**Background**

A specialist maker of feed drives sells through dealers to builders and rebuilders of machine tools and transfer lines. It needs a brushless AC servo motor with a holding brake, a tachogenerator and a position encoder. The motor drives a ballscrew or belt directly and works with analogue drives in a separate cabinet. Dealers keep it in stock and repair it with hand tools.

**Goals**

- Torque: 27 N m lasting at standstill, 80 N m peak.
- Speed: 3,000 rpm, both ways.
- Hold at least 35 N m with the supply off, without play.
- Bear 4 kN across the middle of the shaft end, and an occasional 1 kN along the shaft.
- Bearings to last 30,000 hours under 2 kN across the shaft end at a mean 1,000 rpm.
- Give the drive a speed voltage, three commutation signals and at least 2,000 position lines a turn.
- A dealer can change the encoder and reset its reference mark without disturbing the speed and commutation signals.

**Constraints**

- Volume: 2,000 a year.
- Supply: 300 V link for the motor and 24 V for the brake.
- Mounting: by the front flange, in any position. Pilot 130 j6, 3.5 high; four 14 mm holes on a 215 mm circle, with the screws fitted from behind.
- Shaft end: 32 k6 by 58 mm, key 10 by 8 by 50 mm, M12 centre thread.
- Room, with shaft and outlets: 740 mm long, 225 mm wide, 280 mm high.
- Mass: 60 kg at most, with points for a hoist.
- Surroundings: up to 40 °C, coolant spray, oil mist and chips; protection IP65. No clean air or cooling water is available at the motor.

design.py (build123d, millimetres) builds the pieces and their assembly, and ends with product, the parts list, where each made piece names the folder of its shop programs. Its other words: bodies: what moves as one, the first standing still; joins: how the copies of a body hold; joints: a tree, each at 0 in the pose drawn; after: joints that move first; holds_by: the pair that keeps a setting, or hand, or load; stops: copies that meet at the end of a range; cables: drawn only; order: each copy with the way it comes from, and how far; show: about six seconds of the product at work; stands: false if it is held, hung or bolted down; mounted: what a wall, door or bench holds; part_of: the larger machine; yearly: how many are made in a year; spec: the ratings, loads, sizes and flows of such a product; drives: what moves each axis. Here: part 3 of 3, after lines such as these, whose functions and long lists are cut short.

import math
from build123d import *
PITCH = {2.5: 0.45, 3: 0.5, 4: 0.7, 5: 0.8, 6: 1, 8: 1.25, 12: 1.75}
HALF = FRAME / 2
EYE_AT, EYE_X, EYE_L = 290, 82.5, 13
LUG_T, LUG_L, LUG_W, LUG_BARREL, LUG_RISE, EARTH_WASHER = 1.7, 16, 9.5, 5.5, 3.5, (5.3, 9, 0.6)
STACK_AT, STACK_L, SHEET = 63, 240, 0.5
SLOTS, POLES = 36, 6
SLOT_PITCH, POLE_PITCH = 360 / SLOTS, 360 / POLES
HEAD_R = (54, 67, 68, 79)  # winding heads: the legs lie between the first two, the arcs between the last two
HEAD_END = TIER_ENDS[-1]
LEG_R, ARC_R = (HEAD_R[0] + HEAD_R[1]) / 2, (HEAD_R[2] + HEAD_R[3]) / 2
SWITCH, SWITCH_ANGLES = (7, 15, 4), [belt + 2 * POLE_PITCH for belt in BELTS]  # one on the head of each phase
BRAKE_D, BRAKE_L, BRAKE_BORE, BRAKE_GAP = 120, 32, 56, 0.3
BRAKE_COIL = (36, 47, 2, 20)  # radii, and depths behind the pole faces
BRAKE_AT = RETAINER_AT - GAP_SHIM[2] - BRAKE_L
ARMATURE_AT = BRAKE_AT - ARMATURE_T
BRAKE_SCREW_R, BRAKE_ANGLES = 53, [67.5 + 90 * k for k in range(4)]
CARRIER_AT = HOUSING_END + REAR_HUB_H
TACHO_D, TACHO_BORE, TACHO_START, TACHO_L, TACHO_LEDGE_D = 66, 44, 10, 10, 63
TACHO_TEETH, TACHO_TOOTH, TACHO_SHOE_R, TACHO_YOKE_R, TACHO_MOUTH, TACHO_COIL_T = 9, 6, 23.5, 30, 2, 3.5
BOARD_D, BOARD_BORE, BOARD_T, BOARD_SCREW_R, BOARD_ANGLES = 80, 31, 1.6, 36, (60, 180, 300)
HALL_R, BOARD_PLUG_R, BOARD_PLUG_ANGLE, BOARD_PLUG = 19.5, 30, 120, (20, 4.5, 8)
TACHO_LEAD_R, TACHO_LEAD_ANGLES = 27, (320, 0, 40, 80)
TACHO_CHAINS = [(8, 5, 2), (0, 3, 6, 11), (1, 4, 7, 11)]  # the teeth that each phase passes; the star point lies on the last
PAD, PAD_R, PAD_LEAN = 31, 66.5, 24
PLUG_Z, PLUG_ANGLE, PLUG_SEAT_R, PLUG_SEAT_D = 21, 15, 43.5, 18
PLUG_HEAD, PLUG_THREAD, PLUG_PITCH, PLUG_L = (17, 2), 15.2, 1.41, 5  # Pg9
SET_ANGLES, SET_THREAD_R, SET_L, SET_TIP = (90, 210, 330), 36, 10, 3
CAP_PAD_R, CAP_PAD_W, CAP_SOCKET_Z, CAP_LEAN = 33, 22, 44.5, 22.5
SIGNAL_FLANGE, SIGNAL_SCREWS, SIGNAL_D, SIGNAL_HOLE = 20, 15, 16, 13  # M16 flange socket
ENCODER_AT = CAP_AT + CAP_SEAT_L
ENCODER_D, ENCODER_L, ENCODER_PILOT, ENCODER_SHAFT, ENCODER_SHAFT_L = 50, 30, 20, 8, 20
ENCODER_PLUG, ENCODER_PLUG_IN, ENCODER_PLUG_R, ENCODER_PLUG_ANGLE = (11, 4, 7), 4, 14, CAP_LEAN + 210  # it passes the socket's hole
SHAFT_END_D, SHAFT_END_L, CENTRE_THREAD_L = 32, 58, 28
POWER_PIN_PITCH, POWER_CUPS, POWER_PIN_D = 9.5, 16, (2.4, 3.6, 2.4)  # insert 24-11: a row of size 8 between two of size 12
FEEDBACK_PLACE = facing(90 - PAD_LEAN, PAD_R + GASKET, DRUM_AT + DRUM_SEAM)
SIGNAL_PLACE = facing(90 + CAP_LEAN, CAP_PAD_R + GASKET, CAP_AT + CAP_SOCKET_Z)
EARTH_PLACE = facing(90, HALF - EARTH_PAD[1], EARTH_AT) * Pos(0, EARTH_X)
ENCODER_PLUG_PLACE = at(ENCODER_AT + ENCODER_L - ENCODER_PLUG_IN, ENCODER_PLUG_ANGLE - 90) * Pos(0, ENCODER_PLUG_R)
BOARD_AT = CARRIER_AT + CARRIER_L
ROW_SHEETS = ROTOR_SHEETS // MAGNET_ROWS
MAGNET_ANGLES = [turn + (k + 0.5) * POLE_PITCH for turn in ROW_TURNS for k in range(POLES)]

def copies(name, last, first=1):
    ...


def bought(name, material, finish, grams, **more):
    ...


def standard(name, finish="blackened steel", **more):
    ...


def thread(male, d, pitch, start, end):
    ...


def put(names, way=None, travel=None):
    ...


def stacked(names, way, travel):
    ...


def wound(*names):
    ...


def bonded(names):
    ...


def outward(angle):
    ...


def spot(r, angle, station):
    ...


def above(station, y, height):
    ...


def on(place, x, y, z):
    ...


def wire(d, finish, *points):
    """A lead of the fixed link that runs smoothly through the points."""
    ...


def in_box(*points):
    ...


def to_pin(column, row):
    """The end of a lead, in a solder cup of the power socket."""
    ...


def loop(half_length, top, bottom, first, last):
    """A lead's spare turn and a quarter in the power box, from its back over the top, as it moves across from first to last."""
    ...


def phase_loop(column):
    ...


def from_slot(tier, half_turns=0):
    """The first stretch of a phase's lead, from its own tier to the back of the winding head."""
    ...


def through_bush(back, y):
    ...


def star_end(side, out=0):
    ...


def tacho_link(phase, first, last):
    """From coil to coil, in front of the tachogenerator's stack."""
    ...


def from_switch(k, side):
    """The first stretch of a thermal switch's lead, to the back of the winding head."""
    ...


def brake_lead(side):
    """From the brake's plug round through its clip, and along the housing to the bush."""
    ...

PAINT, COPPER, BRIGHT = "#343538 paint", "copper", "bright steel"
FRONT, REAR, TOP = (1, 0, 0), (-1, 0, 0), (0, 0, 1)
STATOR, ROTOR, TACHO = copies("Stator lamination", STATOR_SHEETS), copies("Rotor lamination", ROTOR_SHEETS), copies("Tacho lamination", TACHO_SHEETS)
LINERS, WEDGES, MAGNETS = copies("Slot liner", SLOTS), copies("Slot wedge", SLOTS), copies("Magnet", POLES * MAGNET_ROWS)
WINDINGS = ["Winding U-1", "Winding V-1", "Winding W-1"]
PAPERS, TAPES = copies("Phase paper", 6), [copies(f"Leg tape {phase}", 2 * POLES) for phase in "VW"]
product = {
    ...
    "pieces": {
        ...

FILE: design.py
        "Encoder socket": bought("flange socket M16, 12 poles, 3 A", "zinc", PAINT, 15, threads=[thread(True, SIGNAL_D, 0.75, (0, 0, 5), (0, 0, 19.5))]),
        "Power gasket": bought("flange gasket for socket size 24", "rubber FKM", "black rubber", 0.6),
        "Feedback gasket": bought("flange gasket for socket M23", "rubber NBR", "black rubber", 0.2),
        "Encoder gasket": bought("flange gasket for socket M16", "rubber NBR", "black rubber", 0.2),
        "Plug gasket": bought("flat gasket Pg9, 15.2 x 17.6 x 0.6", "rubber NBR", "black rubber", 0.1),
        "Power cap": bought("push-on protective cap for socket size 24", "LDPE", "#3d3f44 plastic", 8),
        "Feedback cap": bought("push-on protective cap for socket M23", "LDPE", "#3d3f44 plastic", 2),
        "Encoder cap": bought("screw cap M16 x 0.75 with chain", "PA6", "#3d3f44 plastic", 4, threads=[thread(False, SIGNAL_D, 0.75, (0, 0, 0), (0, 0, 14.5))]),
        "Access plug": bought("slotted blanking plug Pg9", "brass", PAINT, 9, threads=[thread(True, PLUG_THREAD, PLUG_PITCH, (0, 0, -PLUG_L), (0, 0, 0))]),
        "Eye bolt": bought("eye bolt DIN580 M8, 140 kg, steel C15E", "forged steel C15E", PAINT, 47, threads=[thread(True, 8, PITCH[8], (0, 0, -EYE_L), (0, 0, 0))]),
        "Earth lug": bought("short cable lug with a raised barrel, M5, for two leads of 3.3 mm2", "copper, tinned", "tin", 2.2),
        "Earth washer": bought("serrated contact washer M5, 5.3 x 9 x 0.6", "spring steel", "zinc steel", 0.2),
        "Box washer": bought("serrated contact washer M4, 4.3 x 7 x 0.5", "spring steel", PAINT, 0.1),
        "Shield washer": bought("spring lock washer M8, DIN 7980, 8.1 x 12.7 x 2", "spring steel", PAINT, 1.1),
        "Lead bush": bought("flanged bush 20 x 23 x 13, flange 30, PPS, for 200 C", "PPS-GF40", "dark grey plastic", 2.9),
        "Tie seal": bought("flat sealing ring DIN 7603 5 x 9 x 1, copper, for M5", COPPER, PAINT, 0.4),
        "Power screw seal": bought("flat sealing ring 3 x 6 x 0.5, copper, for M3", COPPER, PAINT, 0.1),
        "Front O-ring": standard("ORING 162x2", "black rubber", material="rubber FKM"),
        "Rear O-ring": standard("ORING 160x2", "black rubber", material="rubber FKM"),
        "Drum O-ring": standard("ORING 121x2", "black rubber", material="rubber FKM"),
        "Adapter O-ring": standard("ORING 113x2", "black rubber"),
        "Flange O-ring": standard("ORING 43x1.5", "black rubber"),
        "Cap O-ring": standard("ORING 55x2", "black rubber"),
        "Base O-ring": standard("ORING 52x2", "black rubber", material="rubber FKM"),
        "Shield bolt": standard("ISO4762 M8x30", PAINT),
        "Retainer screw": standard("ISO4762 M6x16"),
        "Brake screw": standard("ISO4762 M5x16"),
        "Tie screw": standard("ISO4762 M5x100", PAINT),
        "Base screw": standard("ISO4762 M5x20", PAINT),
        "Earth screw": standard("ISO4762 M5x10", "zinc steel"),
        "Box screw": standard("ISO4762 M4x14", PAINT),
        "Clamp screw": standard("ISO4762 M4x12"),
        "Cap screw": standard("ISO7380 M4x12", PAINT),
        "Power socket screw": standard("ISO4762 M3x8", PAINT),
        "Board screw": standard("ISO4762 M3x8", "zinc steel"),
        "Encoder screw": standard("ISO4762 M3x8"),
        "Socket screw": standard("ISO4762 M2.5x6", PAINT),
        "Tacho pin": standard("ISO2338 3x6", BRIGHT),
        "Hub set screw": standard("ISO4026 M4x5"),
        "Flange set screw": standard("ISO4026 M4x10"),
    },
    "bodies": {
        "frame": ["Housing-1"],
        "rotor": ["Shaft-1", *copies("Balancing ring", 2), "Core key-1", *ROTOR, *MAGNETS, "Bandage-1", "Output key-1", "Front bearing inner-1", "Rear bearing inner-1", "Bearing circlip-1",
                  "Inner ring shim-1", "Brake key-1", "Brake shim-1", "Brake hub-1", "Brake spring-1", "Brake circlip-1", "Tacho hub-1", "Tacho magnet-1", "Tacho sleeve-1", "Hub set screw-1",
                  "Tacho pin-2", "Coupling-1", "Encoder shaft-1"],
        "armature": ["Brake armature-1"],
    },
    "joins": [
        # the stacks are bonded with baking varnish; resin holds the rotor's stack over its whole length, of which the ends are listed
        *bonded(STATOR), *bonded(ROTOR), *bonded(TACHO),
        *[[name, "Housing-1", "press"] for name in STATOR],
        *[[name, "Shaft-1", "glue"] for name in (ROTOR[0], ROTOR[-1])],
        *[[name, WINDINGS[k // 2 % 3], "glue"] for names in (LINERS, WEDGES) for k, name in enumerate(names)],
        *[[name, STATOR[0], "glue"] for name in LINERS],
        *[[name, WINDINGS[max(k // 2 - 1, 0)], "glue"] for k, name in enumerate(PAPERS)],
        *[[name, winding, "glue"] for names, winding in zip(TAPES, WINDINGS[1:]) for name in names],
        *[[name, winding, "glue"] for name, winding in zip(copies("Thermal switch", 3), WINDINGS)],
        ["Star point-1", WINDINGS[2], "glue"],  # laced on, as the switches and the leads are, and impregnated
        *[[name, "Shaft-1", "press"] for name in ("Front bearing inner-1", "Rear bearing inner-1", "Output key-1", "Brake key-1", "Core key-1", *copies("Balancing ring", 2))],
        *[[name, ROTOR[k // POLES * ROW_SHEETS + ROW_SHEETS // 2], "glue"] for k, name in enumerate(MAGNETS)],
        ["Bandage-1", MAGNETS[0], "glue"],  # wound under tension over all the magnets, and cured
        ["Shaft seal-1", "Front shield-1", "press"],  # its rubber rim is sold 0.3 over the bore, and drawn as fitted
        *[[name, "Shaft-1", "snap"] for name in ("Brake circlip-1", "Bearing circlip-1")],
        [TACHO[0], "Tacho carrier-1", "glue"], ["Tacho pin-1", "Tacho carrier-1", "press"], ["Tacho pin-2", "Tacho hub-1", "press"],
        *[[name, TACHO[0], "glue"] for name in copies("Tacho coil", TACHO_TEETH)],
        ["Tacho magnet-1", "Tacho hub-1", "glue"], ["Tacho sleeve-1", "Tacho magnet-1", "glue"],
        ["Board plug-1", "Hall board-1", "solder"],  # only the header is soldered, and the plug pulls out of it
        ["Brake plug-1", "Brake socket-1", "press"], ["Encoder plug-1", "Encoder body-1", "press"],
        ["Coupling-1", "Shaft-1", "clamp"], ["Coupling-1", "Encoder shaft-1", "clamp"],
        ["Power cap-1", "Power socket-1", "press"], ["Feedback cap-1", "Feedback socket-1", "press"],  # soft caps that stretch 0.5 over the shells, and come off by hand
        ["Rating plate-1", "Housing-1", "glue"],
        # every screw inside but the earth screw, and every set screw, also has thread-locker, which is no join here
    ],
    "joints": [
        {"name": "shaft", "type": "hinge", "on": "frame", "moves": "rotor", "at": [0, 0, HALF], "axis": [1, 0, 0], "after": {"brake": BRAKE_GAP}},
        {"name": "brake", "type": "slide", "on": "rotor", "moves": "armature", "at": [-ARMATURE_AT, 0, HALF], "axis": [1, 0, 0], "range": [0, BRAKE_GAP],
         "holds_by": ["Brake magnet-1", "Brake armature-1"]},  # the magnet shuts it; its coil cancels the field, and the flat spring opens it
    ],
    "stops": [{"joint": "brake", "at": 0, "between": ["Brake armature-1", "Brake magnet-1"]}, {"joint": "brake", "at": BRAKE_GAP, "between": ["Brake armature-1", "Brake spring-1"]}],
    # at 3000 rpm iron and friction add 160 W, and the winding reaches 135 C
    "drives": [{"joint": "shaft", "by": ["Winding U-1", "Magnet-1"], "rated": 27, "peak": 80, "speed": 18000, "brake": True}],
    # Rails, all from the drive cabinet:
    #   phases U, V, W: 300 V link, 40 A (124 A peak), the power socket's size 8 contacts -> 6 mm2 leads -> windings -> star point
    #   earth: two size 12 contacts -> two leads of 3.3 mm2 -> lug on the housing's bare spot face;
    #     socket shell -> its screws -> box -> serrated washers and screws -> base plate -> its screws, in bare counterbores -> housing
    #   brake: 24 V 1 A from the cabinet's brake output, power socket -> brake plug -> brake coil; the stop circuit drops it and blocks the drive
    #   thermal switches: one on each phase, in series, 24 V 10 mA from the drive's input, power socket
    #   Hall board: 12 V 30 mA; its three signals and the tachogenerator's four leads (1.5 V at 1000 rpm) -> board plug -> feedback socket
    #   encoder: 5 V 0.15 A; tracks A, B, Z and their complements -> encoder plug -> encoder socket
    "cables": [
        # each lead lies in a loop in the power box, so that the socket is soldered 40 in front of its face and comes out again wired
        wire(4.5, "brown rubber", *from_slot(0), spot(LEG_R + 4, 80, HEAD_END + 3), spot(ARC_R, 89, HEAD_END + 3.5), *through_bush(3, 0), *phase_loop(0)),
        wire(4.5, "black rubber", *from_slot(1), spot(LEG_R + 4, 42, HEAD_END + 5), spot(LEG_R + 9, 70, HEAD_END + 4), *through_bush(3, -4.75), *phase_loop(-1)),
        wire(4.5, "grey rubber", *from_slot(2), spot(LEG_R + 4, 100, HEAD_END + 7), spot(ARC_R, 96, HEAD_END + 6), *through_bush(3, 4.75), *phase_loop(1)),
        wire(4.5, "black rubber", *from_slot(0, 1), spot(LEG_R + 5, 248, HEAD_END + 3), star_end(1, -2.25)),
        wire(4.5, "black rubber", *from_slot(1, 1), spot(LEG_R + 5, 214, HEAD_END + 4), star_end(-1)),
        wire(4.5, "black rubber", *from_slot(2, 1), spot(LEG_R + 3, 277, HEAD_END + 7), spot(ARC_R + 1, 256, HEAD_END + 7), star_end(1, 2.25)),
        wire(3.3, "green rubber", on(EARTH_PLACE, LUG_L, -1.4, LUG_RISE), *in_box((-11, -11.5, -1)), *loop(10, 22, 2, -11.5, -17), *in_box((10, -14, 18)), to_pin(-1, -1)),
        wire(3.3, "green rubber", on(EARTH_PLACE, LUG_L, 1.4, LUG_RISE), *in_box((-11, -15.5, -2), (-15, -17.5, 12)), *loop(10, 43.5, 26, -17.5, -11.5), *in_box((10, -10, 39)), to_pin(-1, 1)),
        *[wire(1.8, colour, *brake_lead(side), *loop(9, 44, 29.5, y - 3, y), to_pin(column, 1))
          for side, colour, column, y in ((-1, "red rubber", 0, 0), (1, "blue rubber", 1, POWER_PIN_PITCH))],
        *[wire(1.8, colour, *[above(BRAKE_AT + BRAKE_COIL[3] - 5, side * 1.2, r) for r in (BRAKE_COIL[1], BRAKE_D / 2)]) for side, colour in ((-1, "red rubber"), (1, "blue rubber"))],

        wire(1.5, "white rubber", *from_switch(0, -1), spot(ARC_R, 108, HEAD_END + 1.5), spot(HEAD_R[3], 97, HEAD_END + 1), *through_bush(-2.5, 7), *in_box((-6, 6, -2)), *loop(6.5, 16, 3, 5, 0), to_pin(0, -1)),
        *[wire(1.5, "white rubber", *from_switch(k, 1), spot(LEG_R, SWITCH_ANGLES[k] + SLOT_PITCH, HEAD_END + 6), *from_switch(k + 1, -1)[::-1]) for k in range(2)],
        wire(1.5, "white rubber", *from_switch(2, 1), spot(ARC_R, 160, HEAD_END + 4), spot(ARC_R, 135, HEAD_END + 4), spot(ARC_R + 4, 108, HEAD_END + 4), spot(HEAD_R[3] + 0.5, 98, HEAD_END + 2.5), *through_bush(-1, 8.4),
             *in_box((-6.5, 7.7, -2)), *loop(6.5, 16, 3, 8, 10), to_pin(1, -1)),
        *[wire(0.6, COPPER, spot(TACHO_LEAD_R, a, CARRIER_AT + TACHO_START + TACHO_L + TACHO_COIL_T), spot(TACHO_LEAD_R, a, BOARD_AT)) for a in TACHO_LEAD_ANGLES],
        *[tacho_link(phase, *teeth) for phase, chain in enumerate(TACHO_CHAINS) for teeth in zip(chain, chain[1:])],
        wire(4, "grey rubber", spot(BOARD_PLUG_R, BOARD_PLUG_ANGLE, BOARD_AT + BOARD_T + BOARD_PLUG[2]), spot(BOARD_PLUG_R, BOARD_PLUG_ANGLE - 5, BOARD_AT + 18), spot(33, 92, BOARD_AT + 26),
             spot(39, 72, BOARD_AT + 17), spot(46, 90 - PAD_LEAN, BOARD_AT + 4), on(FEEDBACK_PLACE, 0, 0, -11)),
        # both signal sockets are soldered to their leads on the bench; the encoder's lies in a loop, so that it is plugged in before the cap goes on
        wire(3.5, "grey rubber", *[on(ENCODER_PLUG_PLACE, 0, 0, ENCODER_PLUG[2] + z) for z in (0, 2)],
             *[spot(r, CAP_LEAN + a, ENCODER_AT + ENCODER_L + back)
               for r, a, back in ((16, 275, 10), (17, 330, 7), (17, 20, 8), (15, 90, 13), (17, 160, 13), (17, 220, 13), (12, 280, 11), (3, 40, 8))],
             on(SIGNAL_PLACE, 0, 0, -9)),
        wire(1.6, "grey steel", on(SIGNAL_PLACE, -10.5, 0, 6), on(SIGNAL_PLACE, -18, -3, 5), on(SIGNAL_PLACE, -17, -9, 3.5), on(SIGNAL_PLACE, -9.7, -7.5, 3)),
    ],
    "order": [
        {"group": "stator", "steps": [
            put(STATOR[0]), *stacked(STATOR[1:], REAR, 3), put(LINERS, REAR, STACK_L + 10),
            put(WEDGES, FRONT, STACK_L + 10),  # the inserter pushes each wedge in together with its coil
            put(PAPERS[0], FRONT, 10), put(PAPERS[1], REAR, 10), wound(WINDINGS[0]),
            put(PAPERS[2], FRONT, 10), put(PAPERS[3], REAR, 10), wound(WINDINGS[1]), wound(*TAPES[0]),
            put(PAPERS[4], FRONT, 10), put(PAPERS[5], REAR, 10), wound(WINDINGS[2]), wound(*TAPES[1]),
            put([*copies("Thermal switch", 3), "Star point-1"], REAR, 30)]},
        {"group": "rear shield", "steps": [put("Rear shield-1"), put("Rear O-ring-1", FRONT, 15), put("Drum O-ring-1", REAR, 15), put("Outer ring shim-1", FRONT, 30)]},
        {"group": "rotor", "steps": [
            put("Shaft-1"), put("Balancing ring-1", REAR, 485), put("Core key-1", TOP, 15), *stacked(ROTOR, REAR, 480), put("Balancing ring-2", REAR, 240),
            *[put(name, outward(a), 20) for name, a in zip(MAGNETS, MAGNET_ANGLES)],
            wound("Bandage-1"),  # once it is cured, the rotor is balanced in two planes by drilling the rings
            put(["Front bearing inner-1", "Front bearing outer-1"], FRONT, 100), put("Brake key-1", TOP, 15),
            put(["Brake hub-1", "Brake spring-1", "Brake armature-1", "Brake magnet-1", "Brake coil-1", "Brake socket-1"], REAR, 195),
            put("Brake shim-1", REAR, 165), put("Brake circlip-1", REAR, 165),
            put("Bearing retainer-1", REAR, 150), put(copies("Brake screw", 4), REAR, 30),
            put(["Rear bearing inner-1", "Rear bearing outer-1"], REAR, 135), put("Inner ring shim-1", REAR, 120), put("Bearing circlip-1", REAR, 120),
            # with the retainer held on the bearing, the gap is gauged at the rim and shimmed, and the brake's screws are drawn up
            *[put(f"Gap shim-{k + 1}", outward(a), 20) for k, a in enumerate(BRAKE_ANGLES)]]},
        {"group": "front shield", "steps": [put("Front shield-1"), put("Front O-ring-1", REAR, 20), put("Wave washer-1", REAR, 30)]},
        {"group": "tacho stack", "steps": [
            put(TACHO[0]), *stacked(TACHO[1:], REAR, 3), wound(*copies("Tacho coil", TACHO_TEETH))]},
        {"group": "tacho stator", "steps": [put("Tacho carrier-1"), put("Tacho pin-1", outward(0), 15), put("@tacho stack", REAR, 30)]},
        {"group": "tacho rotor", "steps": [put("Tacho hub-1"), put("Tacho pin-2", FRONT, 10), put("Tacho magnet-1", REAR, 40), put("Tacho sleeve-1", REAR, 40)]},
        {"group": "board", "steps": [put("Hall board-1"), put("Board plug-1", REAR, 10)]},
        {"group": "drum", "steps": [
            put("Drum-1"), put("Feedback gasket-1", outward(90 - PAD_LEAN), 10), put("Feedback socket-1", outward(90 - PAD_LEAN), 20),
            put(copies("Socket screw", 4), outward(90 - PAD_LEAN), 35)]},
        {"group": "adapter", "steps": [put("Adapter-1"), put("Adapter O-ring-1", FRONT, 15), put("Flange O-ring-1", REAR, 15)]},
        {"group": "encoder", "steps": [
            put("Encoder flange-1"), put(["Encoder body-1", "Encoder shaft-1"], REAR, 30), put(copies("Encoder screw", 3), FRONT, 25),
            put("Coupling-1", FRONT, 15), put("Cap O-ring-1", REAR, 45)]},
        {"group": "end cap", "steps": [
            put("End cap-1"), put("Encoder gasket-1", outward(90 + CAP_LEAN), 15), put("Encoder socket-1", outward(90 + CAP_LEAN), 20),
            put(copies("Socket screw", 8, 5), outward(90 + CAP_LEAN), 30)]},
        {"group": "base", "steps": [put("Base plate-1"), put("Base O-ring-1", (0, 0, -1), 10)]},
        put("Housing-1"), put("@stator", FRONT, 345), put("Lead bush-1", TOP, 20),  # the stator's and the brake's leads are passed out now, from the open rear
        put("@front shield", FRONT, 40), put(copies("Shield bolt", 4), FRONT, 45), put("@rotor", REAR, 470), put("Brake plug-1", REAR, 30),
        put("@rear shield", REAR, 145), put(copies("Retainer screw", 4), REAR, 45), put(copies("Shield washer", 4), REAR, 10), put(copies("Shield bolt", 8, 5), REAR, 40),
        put("Shaft seal-1", FRONT, 70), put("Output key-1", TOP, 15),
        put("Earth lug-1", TOP, 20), put("Earth washer-1", TOP, 10), put("Earth screw-1", TOP, 15),
        put("@base", TOP, 20), put(copies("Base screw", 4), TOP, 30),
        put("Box gasket-1", TOP, 10), put("Power box-1", TOP, 20), put(copies("Box washer", 4), TOP, 55), put(copies("Box screw", 4), TOP, 65),
        put("Power gasket-1", FRONT, 10), put("Power socket-1", FRONT, 25), put(copies("Power screw seal", 4), FRONT, 30), put(copies("Power socket screw", 4), FRONT, 40),
        put("@tacho stator", REAR, 120), put(copies("Tacho clamp", 4), REAR, 35), put(copies("Clamp screw", 4), REAR, 40),
        put("@tacho rotor", REAR, 115), put("Hub set screw-1", TOP, 35), put("@board", REAR, 90), put(copies("Board screw", 3), REAR, 20),
        put("@drum", REAR, 110), put("@adapter", REAR, 40), put(copies("Tie seal", 4), REAR, 45), put(copies("Tie screw", 4), REAR, 150),
        put("@encoder", REAR, 40), *[put(f"Flange set screw-{k + 1}", outward(a), 30) for k, a in enumerate(SET_ANGLES)],
        put("Plug gasket-1", outward(PLUG_ANGLE), 20), put("Access plug-1", outward(PLUG_ANGLE), 20),
        put("Encoder plug-1", REAR, 10), put("@end cap", REAR, 45), put(copies("Cap screw", 3), REAR, 70),
        put([*copies("Eye bolt", 2), "Rating plate-1"], TOP, 50),
        put("Power cap-1", FRONT, 25), put("Feedback cap-1", outward(90 - PAD_LEAN), 20), put("Encoder cap-1", outward(90 + CAP_LEAN), 20),
    ],
    "show": [
        {"move": {"brake": BRAKE_GAP}, "seconds": 0.4},
        {"move": {"shaft": 1080}, "seconds": 2.2},
        {"move": {"shaft": 720}, "seconds": 1},
        {"move": {"shaft": 810}, "seconds": 0.5},
        {"move": {"shaft": 0}, "seconds": 1.5},
        {"move": {"brake": 0}, "seconds": 0.4},
    ],
    "stands": False,
    "mounted": ["Front shield-1"],
    "part_of": "machine tool feed axis",
    "spec": {
        "grams": 53000,
        "volts": 300, "ip": 65,
        "mates": [["Front shield-1", "PCD 215"]],
        "loads": [{"joint": "shaft", "newton_metres": 80}, {"on": "Shaft-1", "newtons": 4000, "way": [0, 0, -1], "at": [SHAFT_END_L / 2, 0, HALF]}],
    },
}
